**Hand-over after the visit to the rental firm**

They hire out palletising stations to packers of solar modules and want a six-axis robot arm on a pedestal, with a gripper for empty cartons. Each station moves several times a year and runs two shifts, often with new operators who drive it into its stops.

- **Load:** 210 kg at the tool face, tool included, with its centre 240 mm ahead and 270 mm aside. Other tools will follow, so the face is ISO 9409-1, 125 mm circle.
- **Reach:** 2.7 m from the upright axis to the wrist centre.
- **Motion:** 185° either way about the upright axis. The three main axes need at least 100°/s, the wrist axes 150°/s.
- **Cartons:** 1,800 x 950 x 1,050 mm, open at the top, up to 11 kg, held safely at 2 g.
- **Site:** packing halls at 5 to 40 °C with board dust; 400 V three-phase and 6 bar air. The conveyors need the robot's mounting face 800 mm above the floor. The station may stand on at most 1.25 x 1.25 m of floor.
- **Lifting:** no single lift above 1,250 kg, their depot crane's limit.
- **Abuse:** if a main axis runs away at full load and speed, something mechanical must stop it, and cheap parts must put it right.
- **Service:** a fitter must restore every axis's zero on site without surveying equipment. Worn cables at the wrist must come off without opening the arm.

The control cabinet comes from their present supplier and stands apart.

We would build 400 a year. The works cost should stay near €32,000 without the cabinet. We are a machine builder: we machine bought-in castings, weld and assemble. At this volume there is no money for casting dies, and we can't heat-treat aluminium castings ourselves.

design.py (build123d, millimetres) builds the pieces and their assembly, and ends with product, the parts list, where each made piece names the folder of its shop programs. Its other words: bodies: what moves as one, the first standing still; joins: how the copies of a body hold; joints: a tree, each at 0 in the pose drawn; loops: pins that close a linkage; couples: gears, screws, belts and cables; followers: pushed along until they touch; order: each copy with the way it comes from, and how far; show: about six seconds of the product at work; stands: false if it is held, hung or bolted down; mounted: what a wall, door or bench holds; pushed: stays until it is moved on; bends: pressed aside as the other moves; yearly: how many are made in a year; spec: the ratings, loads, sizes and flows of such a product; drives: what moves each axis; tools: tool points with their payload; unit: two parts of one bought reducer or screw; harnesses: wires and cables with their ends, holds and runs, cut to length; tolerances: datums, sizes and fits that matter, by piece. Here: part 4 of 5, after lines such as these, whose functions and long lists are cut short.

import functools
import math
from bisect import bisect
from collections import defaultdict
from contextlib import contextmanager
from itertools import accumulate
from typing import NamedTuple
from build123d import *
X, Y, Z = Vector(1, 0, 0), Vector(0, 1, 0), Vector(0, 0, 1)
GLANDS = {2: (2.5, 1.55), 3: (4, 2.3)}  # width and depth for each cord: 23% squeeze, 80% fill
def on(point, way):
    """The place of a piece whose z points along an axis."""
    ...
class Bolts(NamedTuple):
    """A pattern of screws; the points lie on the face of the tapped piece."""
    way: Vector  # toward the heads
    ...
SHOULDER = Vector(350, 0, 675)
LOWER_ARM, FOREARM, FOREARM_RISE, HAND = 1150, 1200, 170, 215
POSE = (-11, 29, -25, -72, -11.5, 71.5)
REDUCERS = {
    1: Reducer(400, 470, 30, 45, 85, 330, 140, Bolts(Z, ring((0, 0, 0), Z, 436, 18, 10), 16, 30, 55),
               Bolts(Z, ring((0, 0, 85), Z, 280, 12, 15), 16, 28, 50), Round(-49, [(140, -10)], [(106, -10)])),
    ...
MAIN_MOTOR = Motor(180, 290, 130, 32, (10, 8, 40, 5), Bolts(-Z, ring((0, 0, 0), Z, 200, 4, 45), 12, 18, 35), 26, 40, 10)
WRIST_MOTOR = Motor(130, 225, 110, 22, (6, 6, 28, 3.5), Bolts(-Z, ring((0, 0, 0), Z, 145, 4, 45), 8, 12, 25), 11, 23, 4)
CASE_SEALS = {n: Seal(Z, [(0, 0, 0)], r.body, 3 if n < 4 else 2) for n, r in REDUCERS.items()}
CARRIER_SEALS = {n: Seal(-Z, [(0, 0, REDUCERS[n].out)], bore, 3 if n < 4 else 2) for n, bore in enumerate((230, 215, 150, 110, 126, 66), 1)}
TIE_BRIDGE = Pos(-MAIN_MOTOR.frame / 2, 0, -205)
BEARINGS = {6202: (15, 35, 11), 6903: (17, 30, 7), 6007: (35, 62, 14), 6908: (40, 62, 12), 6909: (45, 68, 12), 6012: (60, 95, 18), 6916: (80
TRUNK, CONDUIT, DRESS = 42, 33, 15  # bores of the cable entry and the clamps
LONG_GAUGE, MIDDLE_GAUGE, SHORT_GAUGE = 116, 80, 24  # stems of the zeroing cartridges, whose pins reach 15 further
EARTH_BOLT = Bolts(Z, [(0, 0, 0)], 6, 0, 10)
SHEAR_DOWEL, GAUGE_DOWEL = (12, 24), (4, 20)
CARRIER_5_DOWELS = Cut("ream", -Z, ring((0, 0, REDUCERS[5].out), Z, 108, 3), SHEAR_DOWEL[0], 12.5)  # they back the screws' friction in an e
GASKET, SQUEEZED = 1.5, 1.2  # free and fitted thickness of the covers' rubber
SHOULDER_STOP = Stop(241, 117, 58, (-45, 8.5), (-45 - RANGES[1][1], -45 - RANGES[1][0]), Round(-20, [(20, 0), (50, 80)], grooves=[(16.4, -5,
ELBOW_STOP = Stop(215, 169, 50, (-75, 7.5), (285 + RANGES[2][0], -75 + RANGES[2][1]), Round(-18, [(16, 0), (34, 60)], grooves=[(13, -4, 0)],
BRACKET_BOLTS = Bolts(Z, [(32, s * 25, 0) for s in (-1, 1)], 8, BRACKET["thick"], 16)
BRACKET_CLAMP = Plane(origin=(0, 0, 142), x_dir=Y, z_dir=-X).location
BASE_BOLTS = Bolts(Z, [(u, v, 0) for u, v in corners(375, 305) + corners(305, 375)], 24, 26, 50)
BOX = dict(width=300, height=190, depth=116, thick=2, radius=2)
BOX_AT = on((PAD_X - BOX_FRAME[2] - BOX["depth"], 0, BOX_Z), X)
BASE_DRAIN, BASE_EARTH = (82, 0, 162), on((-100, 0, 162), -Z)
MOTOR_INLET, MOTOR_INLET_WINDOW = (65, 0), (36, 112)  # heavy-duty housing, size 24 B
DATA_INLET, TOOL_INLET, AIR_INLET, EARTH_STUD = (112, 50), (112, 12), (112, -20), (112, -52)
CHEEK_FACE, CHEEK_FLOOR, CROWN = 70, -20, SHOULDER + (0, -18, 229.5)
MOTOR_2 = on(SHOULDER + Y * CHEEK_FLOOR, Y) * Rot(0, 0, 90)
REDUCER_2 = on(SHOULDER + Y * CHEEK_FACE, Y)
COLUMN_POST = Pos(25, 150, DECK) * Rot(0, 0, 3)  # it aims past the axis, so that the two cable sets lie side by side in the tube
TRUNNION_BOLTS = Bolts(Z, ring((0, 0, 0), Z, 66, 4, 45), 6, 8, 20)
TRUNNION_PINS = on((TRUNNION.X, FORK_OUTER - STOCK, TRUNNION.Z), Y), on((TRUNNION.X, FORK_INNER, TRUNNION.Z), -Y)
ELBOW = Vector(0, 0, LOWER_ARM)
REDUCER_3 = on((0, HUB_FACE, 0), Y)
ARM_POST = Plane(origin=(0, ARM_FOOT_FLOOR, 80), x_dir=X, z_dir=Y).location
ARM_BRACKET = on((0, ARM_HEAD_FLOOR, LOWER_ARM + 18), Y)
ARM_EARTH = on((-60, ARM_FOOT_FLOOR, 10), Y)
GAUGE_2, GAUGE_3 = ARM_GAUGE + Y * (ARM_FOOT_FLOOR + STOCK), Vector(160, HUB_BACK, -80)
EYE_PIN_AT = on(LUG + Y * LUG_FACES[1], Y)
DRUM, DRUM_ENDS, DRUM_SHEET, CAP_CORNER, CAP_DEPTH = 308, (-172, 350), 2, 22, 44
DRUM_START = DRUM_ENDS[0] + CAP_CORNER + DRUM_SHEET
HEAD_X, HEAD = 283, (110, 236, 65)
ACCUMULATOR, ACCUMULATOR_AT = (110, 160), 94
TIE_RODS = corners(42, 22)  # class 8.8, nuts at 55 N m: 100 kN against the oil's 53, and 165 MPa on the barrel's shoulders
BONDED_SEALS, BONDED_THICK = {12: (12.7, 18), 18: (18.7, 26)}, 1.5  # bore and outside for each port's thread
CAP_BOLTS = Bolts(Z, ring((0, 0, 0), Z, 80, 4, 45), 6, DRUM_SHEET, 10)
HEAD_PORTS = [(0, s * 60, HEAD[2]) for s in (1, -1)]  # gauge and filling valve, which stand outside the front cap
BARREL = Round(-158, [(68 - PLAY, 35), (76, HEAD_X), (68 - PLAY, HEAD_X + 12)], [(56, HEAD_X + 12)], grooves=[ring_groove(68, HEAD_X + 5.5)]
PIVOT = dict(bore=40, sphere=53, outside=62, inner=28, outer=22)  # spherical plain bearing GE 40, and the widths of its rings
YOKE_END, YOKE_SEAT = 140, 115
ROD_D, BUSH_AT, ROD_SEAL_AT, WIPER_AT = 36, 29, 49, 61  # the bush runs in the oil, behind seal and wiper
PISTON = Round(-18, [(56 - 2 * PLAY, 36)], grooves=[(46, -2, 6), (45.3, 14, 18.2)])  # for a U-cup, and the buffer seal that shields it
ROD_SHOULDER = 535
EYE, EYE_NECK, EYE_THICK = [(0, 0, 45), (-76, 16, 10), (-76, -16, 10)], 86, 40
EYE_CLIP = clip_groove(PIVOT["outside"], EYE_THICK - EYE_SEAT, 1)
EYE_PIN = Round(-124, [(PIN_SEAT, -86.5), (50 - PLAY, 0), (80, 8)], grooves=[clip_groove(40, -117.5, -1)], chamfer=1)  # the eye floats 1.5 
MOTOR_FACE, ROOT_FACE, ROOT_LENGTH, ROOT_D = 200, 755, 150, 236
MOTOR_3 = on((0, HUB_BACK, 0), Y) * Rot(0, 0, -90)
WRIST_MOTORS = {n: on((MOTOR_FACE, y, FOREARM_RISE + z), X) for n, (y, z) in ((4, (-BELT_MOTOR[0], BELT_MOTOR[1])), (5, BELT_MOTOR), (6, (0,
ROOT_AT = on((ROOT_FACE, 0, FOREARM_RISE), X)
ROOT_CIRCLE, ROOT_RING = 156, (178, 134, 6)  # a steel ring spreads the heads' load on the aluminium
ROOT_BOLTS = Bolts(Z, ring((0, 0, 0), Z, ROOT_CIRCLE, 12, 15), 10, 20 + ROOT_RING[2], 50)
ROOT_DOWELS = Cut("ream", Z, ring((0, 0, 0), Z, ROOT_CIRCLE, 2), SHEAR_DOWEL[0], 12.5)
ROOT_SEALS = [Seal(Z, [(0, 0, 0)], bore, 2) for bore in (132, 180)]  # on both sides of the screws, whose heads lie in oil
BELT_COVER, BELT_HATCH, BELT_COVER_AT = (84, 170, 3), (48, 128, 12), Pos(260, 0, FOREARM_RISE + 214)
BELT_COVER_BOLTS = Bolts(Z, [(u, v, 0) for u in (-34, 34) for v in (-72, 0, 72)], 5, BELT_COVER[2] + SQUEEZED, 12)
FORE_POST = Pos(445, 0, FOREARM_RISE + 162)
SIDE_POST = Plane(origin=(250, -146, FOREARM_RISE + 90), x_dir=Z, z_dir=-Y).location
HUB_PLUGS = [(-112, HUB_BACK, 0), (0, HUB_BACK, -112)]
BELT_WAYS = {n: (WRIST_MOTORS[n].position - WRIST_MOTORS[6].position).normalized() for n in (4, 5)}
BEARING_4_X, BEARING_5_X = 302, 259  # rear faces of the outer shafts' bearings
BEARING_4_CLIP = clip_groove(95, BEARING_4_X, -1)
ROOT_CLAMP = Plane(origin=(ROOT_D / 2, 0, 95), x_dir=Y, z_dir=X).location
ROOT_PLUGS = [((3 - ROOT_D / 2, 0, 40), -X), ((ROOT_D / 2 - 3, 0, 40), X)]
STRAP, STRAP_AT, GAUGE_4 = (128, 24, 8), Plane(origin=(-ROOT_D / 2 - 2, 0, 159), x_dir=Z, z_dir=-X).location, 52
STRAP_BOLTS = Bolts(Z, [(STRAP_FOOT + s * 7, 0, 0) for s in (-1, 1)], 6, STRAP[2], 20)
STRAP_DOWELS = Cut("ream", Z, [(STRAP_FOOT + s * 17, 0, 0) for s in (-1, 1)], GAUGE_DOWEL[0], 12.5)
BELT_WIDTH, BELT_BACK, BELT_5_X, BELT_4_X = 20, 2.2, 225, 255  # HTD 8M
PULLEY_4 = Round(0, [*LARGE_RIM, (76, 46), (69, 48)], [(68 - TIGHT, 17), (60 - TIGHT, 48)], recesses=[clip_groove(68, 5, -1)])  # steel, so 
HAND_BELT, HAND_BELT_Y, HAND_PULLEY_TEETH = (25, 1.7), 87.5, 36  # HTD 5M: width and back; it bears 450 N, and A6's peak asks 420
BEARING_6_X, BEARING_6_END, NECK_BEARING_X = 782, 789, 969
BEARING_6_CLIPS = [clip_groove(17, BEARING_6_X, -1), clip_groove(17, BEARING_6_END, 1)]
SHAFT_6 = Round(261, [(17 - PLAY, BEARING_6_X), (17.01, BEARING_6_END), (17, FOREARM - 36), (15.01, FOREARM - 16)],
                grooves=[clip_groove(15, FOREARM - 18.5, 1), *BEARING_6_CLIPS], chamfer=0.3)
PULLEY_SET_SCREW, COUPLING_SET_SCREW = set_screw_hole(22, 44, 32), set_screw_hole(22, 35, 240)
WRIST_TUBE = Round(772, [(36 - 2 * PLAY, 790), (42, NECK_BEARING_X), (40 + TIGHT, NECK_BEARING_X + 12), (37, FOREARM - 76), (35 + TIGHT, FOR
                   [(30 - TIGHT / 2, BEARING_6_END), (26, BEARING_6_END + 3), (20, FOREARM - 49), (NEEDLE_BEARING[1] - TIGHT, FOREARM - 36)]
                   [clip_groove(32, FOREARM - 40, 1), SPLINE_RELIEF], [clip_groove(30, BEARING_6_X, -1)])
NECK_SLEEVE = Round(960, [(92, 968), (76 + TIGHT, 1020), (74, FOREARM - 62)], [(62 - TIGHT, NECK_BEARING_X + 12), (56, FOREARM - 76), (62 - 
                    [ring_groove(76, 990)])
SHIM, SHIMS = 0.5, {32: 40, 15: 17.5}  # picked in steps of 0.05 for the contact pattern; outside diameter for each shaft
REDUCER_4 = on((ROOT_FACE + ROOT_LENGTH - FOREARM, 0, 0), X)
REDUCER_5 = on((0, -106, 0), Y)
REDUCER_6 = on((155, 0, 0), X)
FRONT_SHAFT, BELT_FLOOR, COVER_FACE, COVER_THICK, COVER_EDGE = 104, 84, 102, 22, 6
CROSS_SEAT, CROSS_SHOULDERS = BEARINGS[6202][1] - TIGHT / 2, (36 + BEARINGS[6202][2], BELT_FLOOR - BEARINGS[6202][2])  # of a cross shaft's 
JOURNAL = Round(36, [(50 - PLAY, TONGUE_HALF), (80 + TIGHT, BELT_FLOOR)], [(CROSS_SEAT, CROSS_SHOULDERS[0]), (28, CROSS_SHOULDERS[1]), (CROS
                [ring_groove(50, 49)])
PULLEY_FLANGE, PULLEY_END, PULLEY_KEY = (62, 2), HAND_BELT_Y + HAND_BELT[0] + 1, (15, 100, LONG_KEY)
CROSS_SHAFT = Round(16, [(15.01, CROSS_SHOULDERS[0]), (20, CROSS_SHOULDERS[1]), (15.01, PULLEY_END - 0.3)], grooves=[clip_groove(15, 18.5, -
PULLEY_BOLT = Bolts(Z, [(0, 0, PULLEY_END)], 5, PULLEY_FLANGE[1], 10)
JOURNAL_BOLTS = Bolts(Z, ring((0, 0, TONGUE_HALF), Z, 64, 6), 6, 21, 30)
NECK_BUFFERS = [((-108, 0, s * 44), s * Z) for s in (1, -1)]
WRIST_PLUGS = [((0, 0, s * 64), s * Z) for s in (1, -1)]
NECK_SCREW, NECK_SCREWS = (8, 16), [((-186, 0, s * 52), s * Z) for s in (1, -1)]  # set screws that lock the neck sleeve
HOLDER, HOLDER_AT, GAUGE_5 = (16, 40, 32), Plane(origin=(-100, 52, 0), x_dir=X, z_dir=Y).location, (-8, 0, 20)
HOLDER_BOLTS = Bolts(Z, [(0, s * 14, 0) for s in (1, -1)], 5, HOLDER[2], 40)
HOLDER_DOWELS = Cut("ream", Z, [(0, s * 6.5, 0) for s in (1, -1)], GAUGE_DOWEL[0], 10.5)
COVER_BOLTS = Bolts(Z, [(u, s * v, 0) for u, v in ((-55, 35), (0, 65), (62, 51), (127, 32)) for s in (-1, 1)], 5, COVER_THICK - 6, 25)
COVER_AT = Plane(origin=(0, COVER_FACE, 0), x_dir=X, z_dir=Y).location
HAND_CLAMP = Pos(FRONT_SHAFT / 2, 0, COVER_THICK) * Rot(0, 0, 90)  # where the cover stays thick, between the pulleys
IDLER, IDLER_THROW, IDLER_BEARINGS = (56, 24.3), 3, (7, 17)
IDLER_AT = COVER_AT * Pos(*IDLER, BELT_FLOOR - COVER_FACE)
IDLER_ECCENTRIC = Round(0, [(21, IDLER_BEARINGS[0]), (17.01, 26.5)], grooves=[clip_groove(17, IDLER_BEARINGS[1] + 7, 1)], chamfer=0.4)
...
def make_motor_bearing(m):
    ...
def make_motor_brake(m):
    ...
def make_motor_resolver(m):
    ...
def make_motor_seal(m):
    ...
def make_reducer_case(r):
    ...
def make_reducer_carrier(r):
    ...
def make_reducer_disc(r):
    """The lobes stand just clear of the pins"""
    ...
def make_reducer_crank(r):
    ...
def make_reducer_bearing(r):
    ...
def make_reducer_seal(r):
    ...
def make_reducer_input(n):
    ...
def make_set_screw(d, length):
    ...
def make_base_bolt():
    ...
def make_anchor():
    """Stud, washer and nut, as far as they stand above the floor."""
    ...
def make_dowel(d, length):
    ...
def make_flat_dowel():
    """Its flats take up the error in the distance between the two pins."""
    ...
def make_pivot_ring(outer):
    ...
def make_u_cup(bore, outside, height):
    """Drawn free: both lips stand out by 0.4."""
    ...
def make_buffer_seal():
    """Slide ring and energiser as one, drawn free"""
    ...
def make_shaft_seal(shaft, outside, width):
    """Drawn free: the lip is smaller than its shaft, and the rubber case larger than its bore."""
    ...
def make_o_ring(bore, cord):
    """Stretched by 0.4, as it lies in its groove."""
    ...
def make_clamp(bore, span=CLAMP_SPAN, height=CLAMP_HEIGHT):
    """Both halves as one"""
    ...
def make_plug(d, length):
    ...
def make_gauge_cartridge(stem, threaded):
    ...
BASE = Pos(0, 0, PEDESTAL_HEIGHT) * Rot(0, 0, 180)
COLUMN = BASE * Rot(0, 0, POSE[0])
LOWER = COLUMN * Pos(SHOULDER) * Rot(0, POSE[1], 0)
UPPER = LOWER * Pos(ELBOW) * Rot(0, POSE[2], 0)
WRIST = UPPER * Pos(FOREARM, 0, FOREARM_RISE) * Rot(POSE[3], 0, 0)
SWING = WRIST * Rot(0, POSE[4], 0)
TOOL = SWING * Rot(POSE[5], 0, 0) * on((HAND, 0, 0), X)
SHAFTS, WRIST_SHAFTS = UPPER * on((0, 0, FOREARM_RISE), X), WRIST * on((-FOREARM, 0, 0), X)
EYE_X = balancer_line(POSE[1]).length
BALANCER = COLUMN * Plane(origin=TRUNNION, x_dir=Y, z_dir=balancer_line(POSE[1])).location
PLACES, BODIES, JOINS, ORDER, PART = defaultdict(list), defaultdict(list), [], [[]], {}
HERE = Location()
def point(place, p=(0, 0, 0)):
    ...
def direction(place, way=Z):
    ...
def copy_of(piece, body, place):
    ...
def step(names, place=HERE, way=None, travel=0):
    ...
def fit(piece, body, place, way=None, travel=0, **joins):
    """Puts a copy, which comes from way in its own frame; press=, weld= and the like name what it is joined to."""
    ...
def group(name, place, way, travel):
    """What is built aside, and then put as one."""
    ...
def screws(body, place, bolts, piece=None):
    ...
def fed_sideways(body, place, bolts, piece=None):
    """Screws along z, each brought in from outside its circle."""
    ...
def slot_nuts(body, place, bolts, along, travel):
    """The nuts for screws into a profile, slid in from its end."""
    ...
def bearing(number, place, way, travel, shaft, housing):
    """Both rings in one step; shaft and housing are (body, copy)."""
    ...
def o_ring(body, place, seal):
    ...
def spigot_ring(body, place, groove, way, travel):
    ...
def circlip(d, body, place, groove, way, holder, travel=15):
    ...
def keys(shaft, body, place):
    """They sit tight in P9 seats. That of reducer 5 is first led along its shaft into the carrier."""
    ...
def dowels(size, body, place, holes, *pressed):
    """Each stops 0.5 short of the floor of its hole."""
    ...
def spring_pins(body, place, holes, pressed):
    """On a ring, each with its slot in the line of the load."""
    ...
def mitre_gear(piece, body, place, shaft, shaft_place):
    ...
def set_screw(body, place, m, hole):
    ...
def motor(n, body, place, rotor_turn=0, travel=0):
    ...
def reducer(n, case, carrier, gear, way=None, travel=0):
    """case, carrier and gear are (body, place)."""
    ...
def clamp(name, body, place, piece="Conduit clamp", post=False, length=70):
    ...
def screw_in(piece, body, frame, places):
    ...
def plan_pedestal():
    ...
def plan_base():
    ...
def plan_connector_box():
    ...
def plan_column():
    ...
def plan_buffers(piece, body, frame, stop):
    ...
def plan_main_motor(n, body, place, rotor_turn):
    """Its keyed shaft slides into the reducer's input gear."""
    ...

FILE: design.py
def plan_lower_arm():
    output = LOWER * on((0, CHEEK_FACE, 0), Y)
    o_ring("column", COLUMN * REDUCER_2, CASE_SEALS[2])
    reducer(2, ("column", COLUMN * REDUCER_2), ("lower arm", output), ("rotor 2", COLUMN * REDUCER_2), Z, 100)
    screws("column", COLUMN * REDUCER_2, REDUCERS[2].case_bolts)
    plan_buffers("Shoulder buffer", "column", COLUMN * Pos(SHOULDER), SHOULDER_STOP)
    with group("lower arm", LOWER, Y, 60):
        fit("Lower arm", "lower arm", LOWER)
        o_ring("lower arm", output, CARRIER_SEALS[2])
    screws("lower arm", output, REDUCERS[2].output_bolts)
    fit("Long cartridge", "lower arm", LOWER * on(GAUGE_2, Y), Z, LONG_GAUGE + 5)
    PART["arm earth"], = screws("lower arm", LOWER * ARM_EARTH, EARTH_BOLT)
    plan_main_motor(2, "column", COLUMN * MOTOR_2, -90)
    clamp("column clamp", "column", COLUMN * COLUMN_POST, post=True)
    clamp("foot clamp", "lower arm", LOWER * ARM_POST, post=True)


def pivot(place, body, housing, pin_body):
    """A spherical bearing, pressed into its housing; its inner ring will sit on a pin."""
    rings = [copy_of("Pivot inner", pin_body, place), copy_of("Pivot outer", body, place)]
    JOINS.append([rings[1], housing, "press"])
    step(rings, place, Z, 50)


def seal_in(piece, d, place):
    fit(f"Bonded seal M{d}", "drum", place, Z, 10)
    fit(piece, "drum", place * Pos(0, 0, BONDED_THICK), Z, 20)


def plan_balancer():
    at = lambda z, u=0, v=0: BALANCER * Pos(u, v, z)
    across = Plane(origin=(0, 0, 0), x_dir=Z, z_dir=X).location
    rod_x = EYE_X - EYE_NECK - ROD_SHOULDER
    with group("balancer", COLUMN, Vector(-1, 0, 1).normalized(), 500):
        head = fit("Cylinder head", "drum", at(HEAD_X))
        fit("Rod seal", "drum", at(HEAD_X + ROD_SEAL_AT + 8) * Rot(180, 0, 0), Z, 70)
        fit("Rod bush", "drum", at(HEAD_X + BUSH_AT), -Z, 70, press=head)
        fit("Rod wiper", "drum", at(HEAD_X + WIPER_AT), Z, 10, press=head)
        with group("piston", BALANCER, -Z, 630):
            fit("Piston rod", "rod", at(rod_x))
            fit("Piston", "rod", at(rod_x), -Z, 45, glue="Piston rod-1")  # thread locker
            for piece, (_, z, _) in zip(("Buffer seal", "Piston seal"), PISTON.grooves[::-1]):
                fit(piece, "rod", at(rod_x + z), -Z, 45)
        with group("barrel", BALANCER, -Z, 500):
            fit("Barrel", "drum", BALANCER)
            fit("Barrel seal", "drum", at(HEAD_X + 5.5), Z, 20)
        with group("yoke", BALANCER, -Z, 220):
            yoke = fit("Yoke", "drum", BALANCER * across)
            for s in (1, -1):
                pivot(BALANCER * on((s * (YOKE_SEAT + PIVOT["outer"] / 2), 0, 0), s * X), "drum", yoke, "column")
        step([copy_of("Tie rod", "drum", at(HEAD_X + 18, u, v)) for u, v in TIE_RODS], BALANCER, -Z, 380)
        step([copy_of("Nut M12", "drum", at(-35, u, v) * Rot(180, 0, 0)) for u, v in TIE_RODS], BALANCER, -Z, 140)
        fit("End plug", "drum", at(BARREL.start), -Z, 40, press="Barrel-1")
        for s in (1, -1):
            seal_in("Accumulator", 18, at(HEAD_X, 0, s * ACCUMULATOR_AT) * Rot(180, 0, 0))
            screw_in("Small plug", "drum", at(HEAD_X), [((0, s * HEAD[1] / 2, 24), s * Y)])
        front, rear = at(DRUM_ENDS[1] - DRUM_SHEET) * Rot(180, 0, 0), at(DRUM_ENDS[0] + DRUM_SHEET)
        with group("drum", BALANCER, Z, 700):
            fit("Drum", "drum", at(DRUM_START))
            fit("Front cap", "drum", front, -Z, 40, weld="Drum-1")  # TIG lap weld
        fit("Rear cap", "drum", rear, -Z, 60)
        for cap in (front, rear):
            screws("drum", cap, CAP_BOLTS._replace(way=-Z))
        for piece, mouth in zip(("Pressure gauge", "Filling valve"), HEAD_PORTS):
            seal_in(piece, 12, at(HEAD_X) * Pos(mouth))
        with group("rod eye", BALANCER, Z, 50):
            seat = at(EYE_X, -EYE_THICK / 2) * across
            eye = fit("Rod eye", "rod", seat, glue="Piston rod-1")  # thread locker
            pivot(seat * Pos(0, 0, EYE_THICK / 2), "rod", eye, "lower arm")
            circlip(PIVOT["outside"], "rod", seat, EYE_CLIP, Z, eye)
    for piece, body, place in (("Outer trunnion", "column", COLUMN * TRUNNION_PINS[0]), ("Inner trunnion", "column", COLUMN * TRUNNION_PINS[1]),
                               ("Eye pin", "lower arm", LOWER * EYE_PIN_AT)):
        fit(piece, body, place, Z, 140)
        screws(body, place, TRUNNION_BOLTS)
    circlip(40, "lower arm", LOWER * EYE_PIN_AT, EYE_PIN.grooves[0], -Z, "Eye pin-1")


def plan_forearm():
    output = LOWER * Pos(ELBOW) * REDUCER_3
    o_ring("lower arm", output, CARRIER_SEALS[3])
    with group("forearm", UPPER, -Y, 100):
        fit("Forearm", "forearm", UPPER)
        o_ring("forearm", UPPER * REDUCER_3, CASE_SEALS[3])
        reducer(3, ("forearm", UPPER * REDUCER_3), ("lower arm", output), ("rotor 3", UPPER * REDUCER_3), Z, 80)
        screws("forearm", UPPER * REDUCER_3, REDUCERS[3].case_bolts)
    screws("lower arm", output, REDUCERS[3].output_bolts)
    screw_in("Oil plug", "forearm", UPPER, [(p, -Y) for p in HUB_PLUGS])
    fit("Long cartridge", "forearm", UPPER * on(GAUGE_3, -Y), Z, LONG_GAUGE + 5)
    plan_main_motor(3, "forearm", UPPER * MOTOR_3, 90)
    plan_buffers("Elbow buffer", "forearm", UPPER, ELBOW_STOP)
    fit("Harness bracket", "lower arm", LOWER * ARM_BRACKET, Z, 120)
    screws("lower arm", LOWER * ARM_BRACKET, BRACKET_BOLTS)
    clamp("elbow clamp", "lower arm", LOWER * ARM_BRACKET * BRACKET_CLAMP, length=65)
    clamp("forearm clamp", "forearm", UPPER * FORE_POST)
    clamp("side clamp", "forearm", UPPER * SIDE_POST)
    root = UPPER * ROOT_AT
    for seal in ROOT_SEALS:
        o_ring("forearm", root, seal)
    spring_pins("forearm", root, ROOT_DOWELS, "Forearm-1")
    fit("Wrist root", "forearm", root, Z, 30)
    fit("Root ring", "forearm", root * Pos(0, 0, ROOT_BOLTS.grip - ROOT_RING[2]), Z, ROOT_LENGTH)
    screws("forearm", root, ROOT_BOLTS)
    fit("Root seal", "forearm", root * Pos(0, 0, 11), Z, 150, press="Wrist root-1")
    screw_in("Oil plug", "forearm", root, ROOT_PLUGS)
    clamp("root clamp", "forearm", root * ROOT_CLAMP, "Hose clamp")


def plan_cartridge(sleeve, housing, shaft_body, place, **joins):
    """A cross shaft with its seal, bearings and mitre gear, in its sleeve."""
    with group(sleeve.lower(), place, Z, 120):
        shaft = fit("Cross shaft", shaft_body, place)
        seat = fit(sleeve, housing, place, Z, 100, **joins)
        if not joins:  # pressed on flush, on the bench; a flat pad on both rings then presses it into the swing housing, which is backed at the reducer cap's rim
            bearing(6916, place * Pos(0, 0, BELT_FLOOR - BEARINGS[6916][2]), Z, 50, (housing, seat), ("swing", "Swing housing-1"))
        fit("Cross shaft seal", housing, place * on((0, 0, CROSS_SHOULDERS[1] - 2), -Z), -Z, 50, press=seat)
        if not joins:
            spigot_ring(housing, place, JOURNAL.grooves[0], -Z, 40)
        for z, way in ((JOURNAL.start, -Z), (CROSS_SHOULDERS[1], Z)):
            bearing(6202, place * Pos(0, 0, z), way, 50, (shaft_body, shaft), (housing, seat))
        mitre_gear("Small mitre mate", shaft_body, place, shaft, place)
        circlip(15, shaft_body, place, CROSS_SHAFT.grooves[0], -Z, shaft)
    return shaft


def plan_idler(place):
    with group("idler", place, Z, 40):
        eccentric = fit("Idler eccentric", "swing", place)
        with group("idler roller", place, Z, 30):
            roller = fit("Idler roller", "idler", place)
            for z, way in zip(IDLER_BEARINGS, (-Z, Z)):
                bearing(6903, place * Pos(0, 0, z), way, 20, ("swing", eccentric), ("idler", roller))
        circlip(17, "swing", place, IDLER_ECCENTRIC.grooves[0], Z, eccentric)
    screws("swing", place, IDLER_BOLT, "Idler screw")

def plan_wrist():
    case_4 = UPPER * ROOT_AT * Pos(0, 0, ROOT_LENGTH)
    along = lambda z: WRIST_SHAFTS * Pos(0, 0, z)
    o_ring("forearm", case_4, CASE_SEALS[4])
    with group("wrist body", UPPER, X, 700):
        fit("Wrist body", "wrist", WRIST)
        dowels(GAUGE_DOWEL, "wrist", WRIST * HOLDER_AT, HOLDER_DOWELS, "Wrist body-1")  # while the bare neck can lie on an anvil
        for seat in NECK_BUFFERS:
            fit("Neck buffer", "wrist", WRIST * on(*seat), Z, 20, glue="Wrist body-1")
        screw_in("Small plug", "wrist", WRIST, WRIST_PLUGS)
        o_ring("wrist", WRIST * REDUCER_4, CARRIER_SEALS[4])
        o_ring("wrist", WRIST * REDUCER_5, CARRIER_SEALS[5])
        with group("neck", WRIST, -X, 250):
            tube = fit("Wrist tube", "shaft 5", WRIST_SHAFTS)
            bearing(6908, along(NECK_BEARING_X), Z, 220, ("shaft 5", tube), ("wrist", "Neck sleeve-1"))
            sleeve = fit("Neck sleeve", "wrist", WRIST_SHAFTS, Z, 220, press="Wrist body-1")
            spigot_ring("wrist", WRIST_SHAFTS, NECK_SLEEVE.grooves[0], Z, 200)
            fit("Neck seal", "wrist", along(NECK_SLEEVE.start + 0.5), -Z, 220, press=sleeve)  # over a fitting sleeve on the spline
            bearing(6007, along(FOREARM - 76), Z, 60, ("shaft 5", tube), ("wrist", sleeve))
            mitre_gear("Large mitre gear", "shaft 5", WRIST * on((0, 0, 0), -X), tube, WRIST_SHAFTS)
            circlip(32, "shaft 5", WRIST_SHAFTS, WRIST_TUBE.grooves[0], Z, tube, 25)
            needles = [copy_of(f"Needle {part}", "shaft 5", along(WRIST_TUBE.bore[-2][1] + 0.5)) for part in ("cup", "cage")]
            JOINS.append([needles[0], tube, "press"])
            step(needles, WRIST_SHAFTS, Z, 40)
            with group("shaft 6", WRIST_SHAFTS, -Z, 430):
                shaft = fit("Drive shaft 6", "rotor 6", WRIST_SHAFTS)
                circlip(17, "rotor 6", WRIST_SHAFTS, BEARING_6_CLIPS[1], Z, shaft, 430)
                bearing(6903, along(BEARING_6_X), -Z, 550, ("rotor 6", shaft), ("shaft 5", tube))
                circlip(17, "rotor 6", WRIST_SHAFTS, BEARING_6_CLIPS[0], -Z, shaft, 550)
            circlip(30, "shaft 5", WRIST_SHAFTS, WRIST_TUBE.recesses[0], -Z, tube, 550)
            fit("Inner shaft seal", "shaft 5", along(WRIST_TUBE.start + 0.5), -Z, 550, press=tube)
            mitre_gear("Small mitre gear", "rotor 6", WRIST * on((0, 0, 0), -X), shaft, WRIST_SHAFTS)
            circlip(15, "rotor 6", WRIST_SHAFTS, SHAFT_6.grooves[0], Z, shaft)
        screw_in("Neck screw", "wrist", WRIST, [(X * x + way * (NECK_SLEEVE.outer[1][0] / 2 + NECK_SCREW[1]), way) for (x, _, _), way in NECK_SCREWS])
        with group("reducer 4", WRIST, -X, 720):
            reducer(4, ("forearm", case_4), ("wrist", WRIST * REDUCER_4), ("shaft 4", case_4))
            fit("Input seal", "wrist", WRIST * REDUCER_4 * on(Z * (REDUCERS[4].out - 1), -Z), -Z, 20, press="Reducer 4 carrier-1")
            spigot_ring("shaft 4", case_4, REDUCERS[4].gear.grooves[0], -Z, 50)
        fed_sideways("wrist", WRIST * REDUCER_4, REDUCERS[4].output_bolts)  # and driven past the tongue
    screws("forearm", case_4, REDUCERS[4].case_bolts)
    fit("Swing housing", "swing", SWING, X, 250)
    spring_pins("wrist", WRIST * REDUCER_5, CARRIER_5_DOWELS, "Wrist body-1")
    with group("reducer 5", WRIST, -Y, 100):
        reducer(5, ("swing", SWING * REDUCER_5), ("wrist", WRIST * REDUCER_5), ("input 5", WRIST * REDUCER_5))
        mitre_gear("Large mitre mate", "input 5", WRIST * on((0, 0, 0), -Y), "Reducer 5 input-1", WRIST * REDUCER_5)
        circlip(32, "input 5", WRIST * REDUCER_5, REDUCERS[5].gear.grooves[0], Z, "Reducer 5 input-1", 25)
    screws("wrist", WRIST * REDUCER_5, REDUCERS[5].output_bolts)
    o_ring("swing", SWING * REDUCER_5, CASE_SEALS[5]._replace(way=-Z, points=[(0, 0, -GLANDS[2][1])]))
    fit("Reducer cap", "swing", SWING * REDUCER_5 * Rot(180, 0, 0), Z, 50)
    screws("swing", SWING * REDUCER_5, REDUCERS[5].case_bolts)
    cross, front = WRIST * on((0, 0, 0), Y), SWING * on((FRONT_SHAFT, 0, 0), Y)
    shafts = plan_cartridge("Journal", "wrist", "cross shaft", cross), plan_cartridge("Front sleeve", "swing", "front shaft", front, press="Swing housing-1")
    screws("wrist", cross, JOURNAL_BOLTS)
    for body, place, shaft in zip(("cross shaft", "front shaft"), (cross, front), shafts):
        fit("Shim 15", body, place * Pos(0, 0, BELT_FLOOR), Z, 40)
        fit("Back flange", body, place * Pos(0, 0, BELT_FLOOR + SHIM), Z, 40)
        fit("Key 5x16", body, place * key_place(*PULLEY_KEY), Z, 10, press=shaft)
        fit("Hand pulley", body, place * on((0, 0, PULLEY_END), -Z), -Z, 40, press=shaft)
    fit("Hand belt", "swing", SWING * COVER_AT * Pos(0, 0, HAND_BELT_Y - COVER_FACE), Z, 40)
    plan_idler(SWING * IDLER_AT)
    for body, place in (("cross shaft", cross), ("front shaft", front)):
        fit("Pulley flange", body, place * Pos(0, 0, PULLEY_END), Z, 10)
        screws(body, place, PULLEY_BOLT, "Button screw")
    fit("Wrist gasket", "swing", SWING * COVER_AT, Z, 30)
    fit("Wrist cover", "swing", SWING * COVER_AT * Pos(0, 0, SQUEEZED), Z, 30)
    screws("swing", SWING * COVER_AT * Pos(0, 0, SQUEEZED), COVER_BOLTS)
    clamp("hand clamp", "swing", SWING * COVER_AT * Pos(0, 0, SQUEEZED) * HAND_CLAMP, "Hose clamp")
    screw_in("Small plug", "swing", SWING, SWING_PLUGS)
    o_ring("swing", SWING * REDUCER_6, CASE_SEALS[6])
    with group("reducer 6", SWING, X, 70):
        reducer(6, ("swing", SWING * REDUCER_6), ("tool", TOOL * Pos(0, 0, REDUCER_6.position.X - HAND)), ("input 6", SWING * REDUCER_6))
        mitre_gear("Small mitre gear", "input 6", SWING * on((FRONT_SHAFT, 0, 0), X), "Reducer 6 input-1", SWING * REDUCER_6)
        circlip(15, "input 6", SWING * REDUCER_6, REDUCERS[6].gear.grooves[0], -Z, "Reducer 6 input-1")
    screws("swing", SWING * REDUCER_6, REDUCERS[6].case_bolts)
    with group("tool flange", TOOL, Z, 20):
        fit("Tool flange", "tool", TOOL)
        fit("Tool dowel", "tool", TOOL * Pos(TOOL_DOWEL) * Pos(0, 0, -9), Z, 20, press="Tool flange-1")
        o_ring("tool", TOOL * Pos(0, 0, REDUCER_6.position.X - HAND), CARRIER_SEALS[6])
    screws("tool", TOOL, TOOL_FLANGE_BOLTS)


def plan_wrist_gauges():
    strap, holder, post = UPPER * ROOT_AT * STRAP_AT, WRIST * HOLDER_AT, SWING * GAUGE_POST_AT
    for piece, body, place, bolts, seat in (("Gauge strap", "forearm", strap, STRAP_BOLTS, Pos(GAUGE_4, 0, STRAP[2])),
                                            ("Gauge holder", "wrist", holder, HOLDER_BOLTS, on(GAUGE_5, -X))):
        fit(piece, body, place, Z, 20)
        screws(body, place, bolts)
        fit("Short cartridge", body, place * seat, Z, SHORT_GAUGE + 5)
    dowels(GAUGE_DOWEL, "forearm", strap, STRAP_DOWELS, "Wrist root-1", "Gauge strap-1")  # reamed through both, with the strap screwed on
    fit("Gauge post", "swing", post, Z, 30, press="Swing housing-1")
    dowels(GAUGE_DOWEL, "swing", SWING, POST_DOWEL, "Swing housing-1")
    fit("Short cartridge", "swing", post * on(GAUGE_6, X), Z, SHORT_GAUGE + 5)


def plan_wrist_drive():
    with group("shaft 4", SHAFTS, -Z, 700):
        shaft = fit("Drive shaft 4", "shaft 4", SHAFTS)
        bearing(6012, SHAFTS * Pos(0, 0, BEARING_4_X), -Z, 60, ("shaft 4", shaft), ("forearm", "Forearm-1"))
        keys(shaft, "shaft 4", SHAFTS)
    circlip(95, "forearm", SHAFTS, BEARING_4_CLIP, -Z, "Forearm-1", 110)
    pulley_4 = fit("Pulley 4", "shaft 4", SHAFTS * Pos(0, 0, BELT_4_X - 1), -Z, 110, press=shaft)  # shrunk on warm
    with group("shaft 5", SHAFTS, -Z, 650):
        shaft = fit("Drive shaft 5", "shaft 5", WRIST_SHAFTS)
        bearing(6909, WRIST_SHAFTS * Pos(0, 0, BEARING_5_X), -Z, 60, ("shaft 5", shaft), ("shaft 4", pulley_4))
        keys(shaft, "shaft 5", WRIST_SHAFTS)
    circlip(68, "shaft 4", SHAFTS * Pos(0, 0, BELT_4_X - 1), PULLEY_4.recesses[0], -Z, pulley_4, 70)
    fit("Pulley 5", "shaft 5", WRIST_SHAFTS * Pos(0, 0, BELT_5_X - 1), -Z, 70, press=shaft)  # shrunk on warm
    for n, x in ((4, BELT_4_X), (5, BELT_5_X)):  # the small pulley enters the slack loop off centre, and the motor is then slid tight
        run = Plane(origin=(x, 0, FOREARM_RISE), x_dir=BELT_WAYS[n], z_dir=X)
        ORDER[-1].append({"put": [copy_of("Forearm belt", "forearm", UPPER * run.location)], "in_place": "threaded"})
        place, seat = UPPER * WRIST_MOTORS[n], on((0, 0, x + BELT_WIDTH + 1 - MOTOR_FACE), -Z)
        with group(f"motor {n}", place, -Z, 100):
            motor(n, "forearm", place)
            fit(f"Motor pulley {n}", f"rotor {n}", place * seat, -Z, 60)
            set_screw(f"rotor {n}", place * seat, WRIST_MOTOR, PULLEY_SET_SCREW)
        screws("forearm", place, WRIST_MOTOR.bolts, "Waisted screw")
    with group("motor 6", SHAFTS, -Z, 110):
        motor(6, "forearm", UPPER * WRIST_MOTORS[6], POSE[3])
        fit("Coupling", "rotor 6", WRIST_SHAFTS, Z, 50)
        set_screw("rotor 6", WRIST_SHAFTS, WRIST_MOTOR, COUPLING_SET_SCREW)
    screws("forearm", UPPER * WRIST_MOTORS[6], WRIST_MOTOR.bolts)
    fit("Belt gasket", "forearm", UPPER * BELT_COVER_AT, Z, 20)
    fit("Belt cover", "forearm", UPPER * BELT_COVER_AT * Pos(0, 0, SQUEEZED), Z, 20)
    screws("forearm", UPPER * BELT_COVER_AT, BELT_COVER_BOLTS)


def bar_place(start, along, across):
    return Plane(origin=start, x_dir=across, z_dir=along).location


JAW_SIDES = {"near jaw": TOOL, "far jaw": TOOL * Rot(0, 0, 180)}
CYLINDERS = {body: TOOL * on((s * (STRUT_X[-1] + CELL / 2), 0, CYLINDER_Z), s * X) for body, s in zip(JAW_SIDES, (1, -1))}
CUPS = [(x, s * (CUP_RAIL_Y + CUP_REACH), 100 + PLATE) for s in (1, -1) for x in CUP_X]
VALVES, EJECTORS = (TOOL * on((*at, ADAPTER[2] - PLATE), -Z) for at in (VALVE_AT, EJECTOR_AT))


def slot_screws(kind, body, seats):
    """Plates and their screws, left loose until the other profile has been slid over them; x runs along its slot."""
    step([copy_of(f"{kind} plate", body, seat * Pos(0, 0, SLOT_LIP)) for seat in seats], seats[0], Z, 15)
    step([copy_of(f"{kind} screw", body, seat * Pos(0, 0, END_BOLT.grip)) for seat in seats], seats[0], Z, END_BOLT.length + 5)


def end_caps(bar, body):
    """On each end of a profile that takes no screw."""
    name, _, number = bar.rpartition("-")
    cells, length, _, tapped = PROFILES[name]
    for end in (k for k in (0, 1) if k not in tapped):
        fit(f"End cap {CELL * cells}", body, PLACES[name][int(number) - 1] * Pos(0, 0, end * length) * Rot(0, 180 * (1 - end), 0), Z, 15, press=bar)


def plan_jaw(body, frame):
    for s in (1, -1):
        guide = frame * Pos(GUIDE_X, s * RAIL_Y, 100)
        slot_nuts("tool", guide, GUIDE_BOLTS, X, 200)
        fit("Guide rail", "tool", guide, Z, 30)
        screws("tool", guide, GUIDE_BOLTS)
        fit("Guide carriage", body, guide * Pos(CARRIAGE_X - GUIDE_X, 0, 0), X, GUIDE_LENGTH)
    plate = frame * on((STRUT_X[-1] + CELL / 2, 0, 65), X)
    bolts = Bolts(Z, [(u, v, 0) for u, v, _ in PLATES["Cylinder plate"][3][:2]], 8, PLATE, 16)
    fit("Cylinder plate", "tool", plate, Z, 20)
    screws("tool", plate, bolts)
    cylinder = CYLINDERS[body]
    PART[body] = [copy_of("Air cylinder", "tool", cylinder), copy_of("Air cylinder rod", body, cylinder)]
    PART["sensor", body] = copy_of("Cylinder sensor", "tool", cylinder)
    step([*PART[body], PART["sensor", body]], cylinder, -Z, 80)
    PART["throttles", body] = [fit("Flow control", "tool", cylinder * on(mouth, X), Z, 15) for mouth in PORT_THREADS.points]
    fit("Cylinder nut", "tool", cylinder * Pos(0, 0, PLATE), Z, 60)
    fit("Rod nut", body, frame * on((DRIVER_X - DRIVER[0] / 2, 0, CYLINDER_Z), -X), -Z, 30)
    fit("Jaw driver", body, frame * Pos(DRIVER_X, 0, JAW_Z), X, 40)
    with group(body, frame, Z, 40):
        fit("Jaw plate", body, frame * Pos(JAW_X, 0, JAW_Z))
        root = JAW_Z + JAW_THICK
        fingers = [fit("Finger", body, frame * bar_place((FINGER_X, s * FINGER_Y, root), Z, Y), Z, 20) for s in (1, -1)]
        screws(body, frame, Bolts(-Z, [(FINGER_X, s * FINGER_Y, root) for s in (1, -1)], 8, JAW_THICK, 30))
        with group(f"{body} post", frame, Z, FINGER_LENGTH):
            fit("Jaw post", body, frame * bar_place((FINGER_X, -JAW_POST_LENGTH / 2, root + 70), Y, X))
            for s in (1, -1):
                slot_screws("End", body, [frame * bar_place((FINGER_X, s * JAW_POST_LENGTH / 2, root + z), s * Y, Z) for _, z in PROFILES["Finger"][2]])
        pads = Bolts(-X, [(FINGER_X - CELL / 2, s * FINGER_Y, z) for z in PAD_Z for s in (1, -1)], 8, 0, 11)
        slot_nuts(body, frame, pads, Z, 200)
        screws(body, frame, pads, "Finger pad")
        for finger in fingers:
            end_caps(finger, body)
    screws(body, frame, Bolts(Z, [(CARRIAGE_X + u, s * RAIL_Y + v, JAW_Z) for u, v in CARRIAGE_HOLES for s in (1, -1)], 5, JAW_THICK, 16))
    screws(body, frame * Pos(DRIVER_X, 0, JAW_Z), DRIVER_BOLTS)


def plan_gripper():
    back, front = ADAPTER[2], ADAPTER[2] + CELL
    cup_rail_bolts = CROSS_BOLT._replace(points=[(x, s * CUP_RAIL_Y, front) for x in STRUT_X for s in (1, -1)])
    unit_bolts = Bolts(-Z, [(x + u, y + v, back) for x, y in (VALVE_AT, EJECTOR_AT) for u, v, _ in PLATES["Valve plate"][3]], 8, PLATE, 16)
    cup_bolts = Bolts(Z, [(x + u, s * CUP_RAIL_Y, front + CELL) for x in CUP_X for u in (-16, 16) for s in (1, -1)], 8, PLATE, 16)
    with group("gripper", TOOL, Z, 40):
        step([copy_of("Frame strut", "tool", TOOL * bar_place((x, -STRUT_LENGTH / 2, back + CELL / 2), Y, X)) for x in STRUT_X])
        for bolts in (cup_rail_bolts, unit_bolts):
            slot_nuts("tool", TOOL, bolts, Y, STRUT_LENGTH)
        for frame in JAW_SIDES.values():
            slot_nuts("tool", frame, Bolts(X, [(STRUT_X[-1] + CELL / 2, s * 26, back + CELL / 2) for s in (1, -1)], 8, PLATE, 16), Y, STRUT_LENGTH)
        for s in (1, -1):
            slot_screws("End", "tool", [TOOL * bar_place((x, s * STRUT_LENGTH / 2, back + CELL / 2), s * Y, X) for x in STRUT_X])
        rails = [fit("Frame rail", "tool", TOOL * bar_place((-RAIL_LENGTH / 2, s * RAIL_Y, front), X, Y), Z, RAIL_LENGTH) for s in (1, -1)]
        slot_nuts("tool", TOOL, ADAPTER_BOLTS, X, RAIL_LENGTH / 2 + 160)
        fit("Adapter plate", "tool", TOOL, -Z, 20)
        screws("tool", TOOL, ADAPTER_BOLTS)
        fit("Centring ring", "tool", TOOL, -Z, 30, press="Adapter plate-1")
        slot_screws("Cross", "tool", [TOOL * Pos(p) for p in cup_rail_bolts.points])
        rails += [fit("Cup rail", "tool", TOOL * bar_place((-CUP_RAIL_LENGTH / 2, s * CUP_RAIL_Y, front + CELL / 2), X, Z), Z, CUP_RAIL_LENGTH + 20) for s in (1, -1)]
        slot_nuts("tool", TOOL, cup_bolts, X, CUP_RAIL_LENGTH)
        for x, y, z in CUPS:
            cup = TOOL * Pos(x, y, z) * Rot(0, 0, 180 * (y < 0))
            fit("Cup plate", "tool", cup * Pos(0, -PLATES["Cup plate"][3][2][1], -PLATE), Z, 20)
            step([copy_of("Cup fitting", "tool", cup), copy_of("Suction cup", "tool", cup)], cup, Z, 40)
            fit("Cup nut", "tool", cup * on((0, 0, -PLATE), -Z), Z, 25)
        screws("tool", TOOL, cup_bolts)
        for piece, place in (("Valve block", VALVES), ("Ejector block", EJECTORS)):
            fit("Valve plate", "tool", place * Pos(0, 0, -PLATE), Z, 20)
            fit(piece, "tool", place, Z, 20)
            screws("tool", place, UNIT_BOLTS)
        screws("tool", TOOL, unit_bolts)
        clamp("tool clamp", "tool", TOOL * TOOL_CLAMP, "Hose clamp")
        for body, frame in JAW_SIDES.items():
            plan_jaw(body, frame)
        for rail in rails:
            end_caps(rail, "tool")
    screws("tool", TOOL, TOOL_BOLTS)
    fit("Carton", "tool", TOOL * Pos(0, 0, CARTON_Z), Z, 700)


plan_pedestal()
with group("robot", BASE, Z, 40):  # built on a turn-over stand, and set down by its eye bolts
    for plan in (plan_base, plan_column, plan_lower_arm, plan_balancer, plan_forearm, plan_wrist, plan_wrist_gauges, plan_wrist_drive, plan_connector_box):
        plan()
fed_sideways("base", BASE, BASE_BOLTS, "Base bolt")
plan_gripper()


# ---- Wiring
# Motor inlet: from six servo amplifiers in the cabinet, which limit the current: 400 V, 26 A on 10 mm2 to motors 1-3 and 11 A on 4 mm2 to motors 4-6,
#   and 2.5 times that for a second, in single cores that bear twisting; beside them 24 V, 1 A from the cabinet's brake outputs. Its two-channel stop circuit
#   cuts both, and the brakes close. Column and forearm are earthed through their motors; box, base and lower arm have their own wires.
# Data inlet: 24 V, fused 0.5 A on the resolver board, and RS-422 both ways; its J1-J6 serve each motor's resolver and temperature sensor.
# Tool inlet: 24 V for sensors and for valves, each fused 2 A in the cabinet, and the fieldbus. The valve terminal reports the air's pressure,
#   each cup's vacuum and both ends of each jaw's stroke; its three valves stay put without power.
# Air inlet: 6 bar to the same valves, of which two work the jaws and one the ejectors.
DATA_NETS = ("+24V", "GND", "TX_P", "TX_N", "RX_N", "RX_P")
TOOL_NETS = ("TOOL_24V", "TOOL_0V", "VALVE_24V", "VALVE_0V", "BUS_TX_P", "BUS_TX_N", "BUS_RX_P", "BUS_RX_N")
CORE_COLOURS = ("white", "brown", "green", "yellow", "grey", "pink", "blue", "red", "black")  # twisted in pairs; the last is the screen's drain
IN_BOX = BASE * BOX_AT


def resolver_nets(n):
    return *[f"{name}{n}" for name in ("COS", "COSLO", "SINLO", "SIN", "EXCLO", "EXC", "TEMP")], "GND", "SCREEN"


def end(copy, by, place, at, out, **ways):
    return {"on": copy, "by": by, "at": point(place, at), "out": direction(place, out), **{word: direction(place, way) for word, way in ways.items()}}


def hold(place, at, along, **how):
    return {**how, "at": point(place, at), "along": direction(place, Vector(along).normalized())}


def run(start, length, finish, place=HERE, *through, **cover):
    return {"via": [start, length, *[point(place, p) for p in through], finish], **cover}


def signal_cable(kind, start, finish, nets, amps):
    return {"kind": kind, "from": start, "to": finish, "cores": [[net, str(k), str(k), colour, amps] for k, (net, colour) in enumerate(zip(nets, CORE_COLOURS), 1)]}


def signal_pairs(start, finish, nets, amps, first=0):
    """A thin screened cable for each pair; their drains are joined, and go with the last."""
    cores = signal_cable("", start, finish, nets, amps)["cores"]
    pairs = [cores[k:k + 2] for k in range(first, 6, 2)] + [cores[6:]]
    return [{"kind": f"{len(pair)}x0.14 screened robot cable", "from": start, "to": finish, "cores": pair} for pair in pairs]


def motor_wires(n):
    """Each motor has its own module in the inlet. Contact 3 of its plug is the leading earth."""
    m, module = MAIN_MOTOR if n < 4 else WRIST_MOTOR, "ABCDEF"[n - 1]
    cores = [(f"U{n}", f"{module}1", m.core, "black", m.amps), (f"V{n}", f"{module}2", m.core, "brown", m.amps), ("PE", f"PE{n}", m.core, "green-yellow", 0),
             (f"BRAKE{n}", f"{module}4", 0.75, "red", 1), (f"BRAKE{n}_0V", f"{module}5", 0.75, "blue", 1), (f"W{n}", f"{module}3", m.core, "grey", m.amps)]
    return [[net, f"motor inlet.{contact}", f"power {n}.{k}", f"{size} mm2 {colour} flex 600 V", load] for k, (net, contact, size, colour, load) in enumerate(cores, 1)]


def inlet_contacts():
    """Three power and two brake contacts in each module, and an earth bar at each end of the frame."""
    contacts = {f"{module}{k}": (u, v + 14.7 * (row - 2.5)) for row, module in enumerate("ABCDEF")
                for k, (u, v) in enumerate(((-11, -2), (0, -2), (11, -2), (-5.5, 4), (5.5, 4)), 1)}
    contacts |= {f"PE{k + 1}": (7 * (k // 2 - 2), 50 if k % 2 else -50) for k in range(9)}
    return {name: point(IN_BOX * Pos(*MOTOR_INLET), (u, v, 12)) for name, (u, v) in contacts.items()}


def sensor_cable(name, *signals):
    nets = ("SENSOR_24V", signals[0], "SENSOR_0V", signals[1])
    return {"kind": "4x0.14 sensor cable", "d": 3, "from": f"{name} input", "to": f"{name} sensor",
            "cores": [[f"{name.replace(' ', '_').upper()}_{net}", str(k), str(k), colour, 0.05] for k, (net, colour) in enumerate(zip(nets, ("brown", "white", "blue", "black")), 1)]}


def couplers(side_x, other):
    """One half of the plug pair and of the hose union behind the root clamp, at which the wrist's loop comes off."""
    return {name: {"by": by, "body": "forearm", "at": point(UPPER, (640, 136, FOREARM_RISE + z)), "out": direction(UPPER, side_x * X), "mates": f"{other}.{name}"}
            for name, by, z in (("coupler", "M12 8", 12), ("air coupler", "fitting", -12))}


def hose(d, start, finish):
    return {"kind": f"{'black ' * (d > 6)}PU hose {d}x{d - 2}", "d": d, "from": start, "to": finish}


def closed_later(clamp_name):
    return {**PART[clamp_name], "after": PART[clamp_name]["by"]}


def arm_harness():
    """One cable set with the box: wired and plugged on the bench while the box is open, drawn up through base and arm, and then clamped."""
    ends = {
        "motor inlet": {**end("Motor inlet-1", "screw", IN_BOX, (*MOTOR_INLET, 12), Z, row=Y), "pins": inlet_contacts(), "amps": 40, "mm2": 10},
        "tool inlet": {**end("Tool inlet-1", "solder", IN_BOX, (*TOOL_INLET, 12), Z, row=Y), "pitch": 1.5},
        "air inlet": end("Air inlet-1", "fitting", IN_BOX, (*AIR_INLET, 12), Z),
        "box earth": end(PART["earth"], "ring M8", IN_BOX, (*EARTH_STUD, BOX["thick"]), -X, row=Z),
        "base earth": end(PART["base earth"], "ring M6", BASE * BASE_EARTH, (0, 0, 0), -X, row=Z),
        "arm earth": end(PART["arm earth"], "ring M6", LOWER * ARM_EARTH, (0, 0, 0), X, row=Z),
        **couplers(-1, "Wrist loop"),
    }
    for n in range(1, 7):
        ends[f"board {n}"] = {"board": "Resolver board-1", "ref": f"J{n}", "keyed": "numbered sleeves"}
        m, leaves = MAIN_MOTOR if n < 4 else WRIST_MOTOR, Vector(-0.8, -0.6, 0) if n == 5 else -X
        for name, plug, mouth in zip(("power", "resolver"), (f"M{m.plug} 6", "M17 9"), motor_sockets(m)):
            ends[f"{name} {n}"] = {**end(PART["motor", n], plug, PART["place", n], mouth, -Z, exit=leaves), "keyed": "numbered sleeves"}
    for name in ("motor inlet", "tool inlet", "air inlet", "box earth", *[f"board {n}" for n in range(1, 7)]):
        ends[name]["after"] = "Resolver board-1"
    holds = {"entry": PART["entry"]} | {f"{name} clamp": closed_later(f"{name} clamp") for name in ("column", "foot", "elbow", "forearm", "side")}
    holds |= {f"tie {n}": hold(PART["place", n] * TIE_BRIDGE, (x, 0, 0), -Z, tie=PART["motor", n]) for n, x in ((1, -19.5), (2, -16))}
    runs = [
        run("motor inlet", 122, "entry"), run("tool inlet", 150, "entry"), run("air inlet", 150, "entry"),
        run("motor inlet", 90, "box earth"), run("entry", 285, "base earth"), run("foot clamp", 230, "arm earth", LOWER, (-45, 245, 135), (-62, 202, 85)),
        *[run(f"board {n}", length, "entry", cover="braid") for n, length in enumerate((220, 180, 155) * 2, 1)],
        run("entry", 1500, "column clamp", BASE, (-240, 130, 100), (-110, 290, 50), (110, 250, 30), (85, 80, 40), (22, 0, 170), (24, 0, 340), (26, 40, 425), cover="orange sleeve"),
        run("entry", 1560, "tie 1", BASE, (-250, 10, 100), (-230, -170, 45), (-50, -280, 30), (70, -180, 30), (20, -60, 60), (-22, 0, 170), (-22, -10, 380), cover="braid"),
        run("tie 1", 460, "tie 2", COLUMN, (30, -70, 740), (150, -150, 720), cover="braid"),
        run("column clamp", 790, "foot clamp", COLUMN, (55, 290, 463), (150, 390, 470), (290, 370, 540), cover="orange sleeve"),
        run("foot clamp", 1145, "elbow clamp", LOWER, (0, 265, 400), (0, 275, 850), cover="orange sleeve"),
        run("elbow clamp", 1030, "forearm clamp", UPPER, (70, 500, 10), (220, 480, 70), (370, 330, 190), (440, 160, 330), cover="white sleeve"),
        run("forearm clamp", 345, "side clamp", UPPER, (415, -130, 320), cover="sleeve"),
        *[run(f"tie {n}" if n < 3 else "side clamp", length, f"{name} {n}", cover="braid")
          for n, length in enumerate((242, 238, 430, 400, 500, 450), 1) for name in ("power", "resolver")],
        *[run("forearm clamp", 610, name, UPPER, (460, -90, 368), (500, -110, 340), (510, -10, 300), (490, 90, 250), (520, 136, 190), **cover)
          for name, cover in (("coupler", {"cover": "braid"}), ("air coupler", {}))],
    ]
    cables = [*[pair for n in range(1, 7) for pair in signal_pairs(f"board {n}", f"resolver {n}", resolver_nets(n), 0.05)],
              *signal_pairs("tool inlet", "coupler", TOOL_NETS, 0.05, first=4), hose(8, "air inlet", "air coupler")]
    wires = [*[wire for n in range(1, 7) for wire in motor_wires(n)],
             *[[TOOL_NETS[k], f"tool inlet.{k + 1}", f"coupler.{k + 1}", f"0.25 mm2 {CORE_COLOURS[k]} flex 600 V", 0.3] for k in range(4)],
             *[["PE", f"motor inlet.PE{pin}", f"{name} earth.1", "6 mm2 green-yellow flex"] for pin, name in enumerate(("box", "base", "arm"), 7)]]
    return {"name": "Arm", "ends": ends, "holds": holds, "runs": runs, "wires": wires, "cables": cables}


def box_harness():
    ends = {"data inlet": {**end("Data inlet-1", "solder", IN_BOX, (*DATA_INLET, 12), Z, row=Y), "pitch": 3}, "board": {"board": "Resolver board-1", "ref": "J7"}}
    return {"name": "Data", "after": "Resolver board-1", "ends": ends, "holds": {}, "runs": [run("data inlet", 240, "board", IN_BOX, (100, 75, 70), (30, 60, 75))],
            "cables": [signal_cable("6x0.25 screened cable", "data inlet", "board", DATA_NETS, 0.3)]}


def wrist_loop():
    """One loop hangs under the wrist and winds round it when A4 turns."""
    ends = couplers(1, "Arm")
    ends |= {"valves": end("Valve block-1", "M12 8", VALVES, (-100, -20, 18), -X), "valve air": end("Valve block-1", "fitting", VALVES, (-100, 20, 18), -X)}
    runs = [run("coupler", 180, "root clamp"), run("air coupler", 220, "root clamp"),
            run("root clamp", 1130, "hand clamp", UPPER, (960, 150, 80), (1000, 130, -150), (1130, 90, -270), (1160, 50, -80), cover="sleeve"),
            run("hand clamp", 1100, "tool clamp", TOOL, (30, -260, -16), (100, -450, -25), (175, -250, -20), cover="sleeve"),
            *[run("tool clamp", length, name, TOOL, (205, 205, -25), (275, 120, -30), (295, -20, -25)) for name, length in (("valves", 500), ("valve air", 570))]]
    return {"name": "Wrist loop", "ends": ends, "holds": {name: PART[name] for name in ("root clamp", "hand clamp", "tool clamp")}, "runs": runs,
            "cables": [signal_cable("8x0.25 screened robot cable", "coupler", "valves", TOOL_NETS, 0.3), hose(8, "air coupler", "valve air")]}


def air_port(piece, middle, x, side_y):
    """A push-in port in the side of a manifold."""
    return end(f"{piece}-1", "fitting", TOOL, (middle[0] + x, middle[1] + 45 * side_y, -3), side_y * Y)

def jaw_hoses():
    """Two hoses and a sensor's lead to each cylinder; those of the far one and of the ejectors follow the upper cup rail."""
    ends = {f"valve {k}": air_port("Valve block", VALVE_AT, 80 - 40 * k, 1) for k in range(5)}
    ends |= {f"port {2 * j + k}": end(PART["throttles", body][k], "fitting", CYLINDERS[body] * on(mouth, X), THROTTLE_MOUTH, Z)
             for j, body in enumerate(JAW_SIDES) for k, mouth in enumerate(PORT_THREADS.points)}
    ends["port 4"] = air_port("Ejector block", EJECTOR_AT, 85, 1)
    ends |= {f"{name} input": {**end("Valve block-1", "M8 4", TOOL, (VALVE_AT[0] + x, VALVE_AT[1] + 38, -35), Y), "keyed": "numbered sleeves"}
             for name, x in zip((*JAW_SIDES, "vacuum"), (72, -24, -72))}
    ends |= {f"{body} sensor": end(PART["sensor", body], "lead", CYLINDERS[body], SENSOR_AT + X * 5, X) for body in JAW_SIDES}
    ends["vacuum sensor"] = end("Ejector block-1", "M8 4", TOOL, (EJECTOR_AT[0] + 84, EJECTOR_AT[1] + 38, -35), Y)
    holds = {f"tie {k}": hold(TOOL, (x, CUP_RAIL_Y - 27, 76), X, tie="Cup rail-1") for k, x in enumerate((290, 0, -290))}
    runs = [run("valve 0", 325, "port 0", TOOL, (610, 50, 20), (670, 105, 80)), run("valve 1", 245, "port 1", TOOL, (568, 40, 15), (600, 80, 65)),
            *[run(f"valve {k}", 450 - 33 * k, "tie 0", TOOL, (570 - 40 * k, 90, 40), (370, 142, 76)) for k in (2, 3, 4)],
            run("tie 0", 292, "tie 1", cover="ties"), run("tie 1", 292, "tie 2", cover="ties"),
            run("tie 2", 515, "port 2", TOOL, (-560, 140, 88), (-700, 100, 86)), run("tie 2", 410, "port 3", TOOL, (-500, 132, 80), (-610, 90, 85)),
            run("tie 2", 320, "port 4", TOOL, (-370, 138, 73), (-432, 70, 30)),
            run("near jaw input", 250, "near jaw sensor", TOOL, (610, 40, -10), (670, 75, 70)),
            run("far jaw input", 365, "tie 0", TOOL, (490, 80, 10), (370, 142, 76)), run("vacuum input", 330, "tie 0", TOOL, (445, 80, 10), (370, 142, 76)),
            run("tie 2", 470, "far jaw sensor", TOOL, (-540, 136, 84), (-670, 80, 85)), run("tie 2", 315, "vacuum sensor", TOOL, (-370, 138, 73), (-435, 70, 0))]
    cables = [*[hose(6, f"valve {k}", f"port {k}") for k in range(5)], *[sensor_cable(body, "OPEN", "SHUT") for body in JAW_SIDES], sensor_cable("vacuum", "HELD", "LINK")]
    return {"name": "Jaws", "after": "Air cylinder-2", "ends": ends, "holds": holds, "runs": runs, "cables": cables}


def cup_hoses(row):
    """A hose from its own ejector to each cup of one rail."""
    s = (1, -1)[row]
    y = s * (CUP_RAIL_Y + 28)
    ends = {f"ejector {k}": air_port("Ejector block", EJECTOR_AT, 30 * k - 85, s) for k in range(4)}
    ends |= {f"cup {k}": end(f"Cup fitting-{4 * row + k + 1}", "fitting", TOOL * Pos(CUPS[4 * row + k]), (0, 0, -24), -Z) for k in range(4)}
    holds = {f"tie {k}": hold(TOOL, (x, y - 1.5 * s * k, 72), X, tie=f"Cup rail-{row + 1}") for k, x in enumerate((-370, 60, 400), 1)}
    runs = [run("ejector 0", (345, 160)[row], "cup 0", TOOL, (-590, y, 10)), *[run(f"ejector {k}", (455, 310)[row] - 25 * k, "tie 1", TOOL, (20 * k - 540, y - 12 * s, 15)) for k in (1, 2, 3)],
            run("tie 1", 433, "tie 2"), run("tie 2", 343, "tie 3"),
            *[run(f"tie {k}", (225, 195, 215)[k - 1], f"cup {k}", TOOL, (CUP_X[k] - 95, y + 8 * s, 66), (CUP_X[k] - 30, y + 24 * s, 32)) for k in (1, 2, 3)]]
    return {"name": f"Vacuum {row + 1}", "after": "Air cylinder-2", "ends": ends, "holds": holds, "runs": runs, "cables": [hose(6, f"ejector {k}", f"cup {k}") for k in range(4)]}


HARNESSES = [arm_harness(), box_harness(), wrist_loop(), jaw_hoses(), cup_hoses(0), cup_hoses(1)]


def copies(piece, shape):
    return [place * shape for place in PLACES[piece]]


if __name__ == "__main__":
    assembly = Compound(children=[
        *copies("Pedestal foot", make_pedestal_foot()),  # Pedestal foot
        *copies("Pedestal leg", make_pedestal_leg()),  # Pedestal leg
        *copies("Pedestal beam", make_pedestal_beam()),  # Pedestal beam
        *copies("Pedestal top", make_pedestal_top()),  # Pedestal top
        *copies("Floor anchor", make_anchor()),  # Floor anchor
        *copies("Base dowel", make_dowel(16, 30)),  # Base dowel
        *copies("Flat dowel", make_flat_dowel()),  # Flat dowel
        *copies("Base", make_base()),  # Base
        *copies("Base bolt", make_base_bolt()),  # Base bolt
        *copies("Stop rod", make_stop_rod()),  # Stop rod
        *copies("Stop dog", make_stop_dog()),  # Stop dog
        *copies("Stop buffer", make_stop_buffer()),  # Stop buffer
        *copies("Rod plate", make_rod_plate()),  # Rod plate
        *copies("Stop cover", make_stop_cover()),  # Stop cover
        *copies("Tube seal", make_shaft_seal(100, 120, 12)),  # Tube seal
        *copies("O-ring 230x3", make_o_ring(230, 3)),  # O-ring 230x3
        *copies("Oil plug", make_plug(16, 12)),  # Oil plug
        *copies("Column", make_column()),  # Column
        *copies("O-ring 400x3", make_o_ring(400, 3)),  # O-ring 400x3
        *copies("Reducer 1 case", make_reducer_case(REDUCERS[1])),  # Reducer 1 case
        *copies("Reducer 1 seal", make_reducer_seal(REDUCERS[1])),  # Reducer 1 seal
        *copies("Reducer 1 carrier", make_reducer_carrier(REDUCERS[1])),  # Reducer 1 carrier
        *copies("Reducer 1 input", make_reducer_input(1)),  # Reducer 1 input
        *copies("Reducer 1 bearing", make_reducer_bearing(REDUCERS[1])),  # Reducer 1 bearing
        *copies("Reducer 1 disc", make_reducer_disc(REDUCERS[1])),  # Reducer 1 disc
        *copies("Reducer 1 crank", make_reducer_crank(REDUCERS[1])),  # Reducer 1 crank
        *copies("Cable tube", make_cable_tube()),  # Cable tube
        *copies("Tube liner", make_tube_liner()),  # Tube liner
        *copies("O-ring 96x2", make_o_ring(96, 2)),  # O-ring 96x2
        *copies("O-ring 150x3", make_o_ring(150, 3)),  # O-ring 150x3
        *copies("Main motor housing", make_motor_housing(MAIN_MOTOR)),  # Main motor housing
        *copies("Main motor stator", make_motor_stator(MAIN_MOTOR)),  # Main motor stator
        *copies("Main motor brake", make_motor_brake(MAIN_MOTOR)),  # Main motor brake
        *copies("Main motor resolver", make_motor_resolver(MAIN_MOTOR)),  # Main motor resolver
        *copies("Main motor seal", make_motor_seal(MAIN_MOTOR)),  # Main motor seal
        *copies("Main motor bearing", make_motor_bearing(MAIN_MOTOR)),  # Main motor bearing
        *copies("Main motor rotor", make_motor_rotor(MAIN_MOTOR)),  # Main motor rotor
        *copies("Motor pinion", make_motor_pinion()),  # Motor pinion
        *copies("Set screw", make_set_screw(6, 6)),  # Set screw
        *copies("Neck screw", make_set_screw(*NECK_SCREW)),  # Neck screw
        *copies("Long cartridge", make_gauge_cartridge(LONG_GAUGE, 12)),  # Long cartridge
        *copies("Middle cartridge", make_gauge_cartridge(MIDDLE_GAUGE, 12)),  # Middle cartridge
        *copies("O-ring 350x3", make_o_ring(350, 3)),  # O-ring 350x3
        *copies("Reducer 2 case", make_reducer_case(REDUCERS[2])),  # Reducer 2 case
        *copies("Reducer 2 seal", make_reducer_seal(REDUCERS[2])),  # Reducer 2 seal
        *copies("Reducer 2 carrier", make_reducer_carrier(REDUCERS[2])),  # Reducer 2 carrier
        *copies("Reducer 2 input", make_reducer_input(2)),  # Reducer 2 input
        *copies("Reducer 2 bearing", make_reducer_bearing(REDUCERS[2])),  # Reducer 2 bearing
        *copies("Reducer 2 disc", make_reducer_disc(REDUCERS[2])),  # Reducer 2 disc
        *copies("Reducer 2 crank", make_reducer_crank(REDUCERS[2])),  # Reducer 2 crank
        *copies("Shoulder buffer", make_shoulder_buffer()),  # Shoulder buffer
        *copies("Lower arm", make_lower_arm()),  # Lower arm
        *copies("O-ring 215x3", make_o_ring(215, 3)),  # O-ring 215x3
        *copies("Clamp post", make_clamp_post()),  # Clamp post
        *copies("Conduit clamp", make_clamp(CONDUIT)),  # Conduit clamp
        *copies("Cylinder head", make_cylinder_head()),  # Cylinder head
        *copies("Rod bush", make_rod_bush()),  # Rod bush
        *copies("Rod seal", make_u_cup(ROD_D, 46, 7)),  # Rod seal
        *copies("Rod wiper", make_shaft_seal(ROD_D, 44, HEAD[2] - WIPER_AT)),  # Rod wiper
        *copies("Piston rod", make_piston_rod()),  # Piston rod
        *copies("Piston", make_piston()),  # Piston
        *copies("Piston seal", make_u_cup(46, 56, 7)),  # Piston seal
        *copies("Buffer seal", make_buffer_seal()),  # Buffer seal
        *copies("Barrel", make_barrel()),  # Barrel
        *copies("Barrel seal", make_o_ring(64, 2)),  # Barrel seal
        *copies("Yoke", make_yoke()),  # Yoke
        *copies("Pivot inner", make_pivot_ring(outer=False)),  # Pivot inner
        *copies("Pivot outer", make_pivot_ring(outer=True)),  # Pivot outer
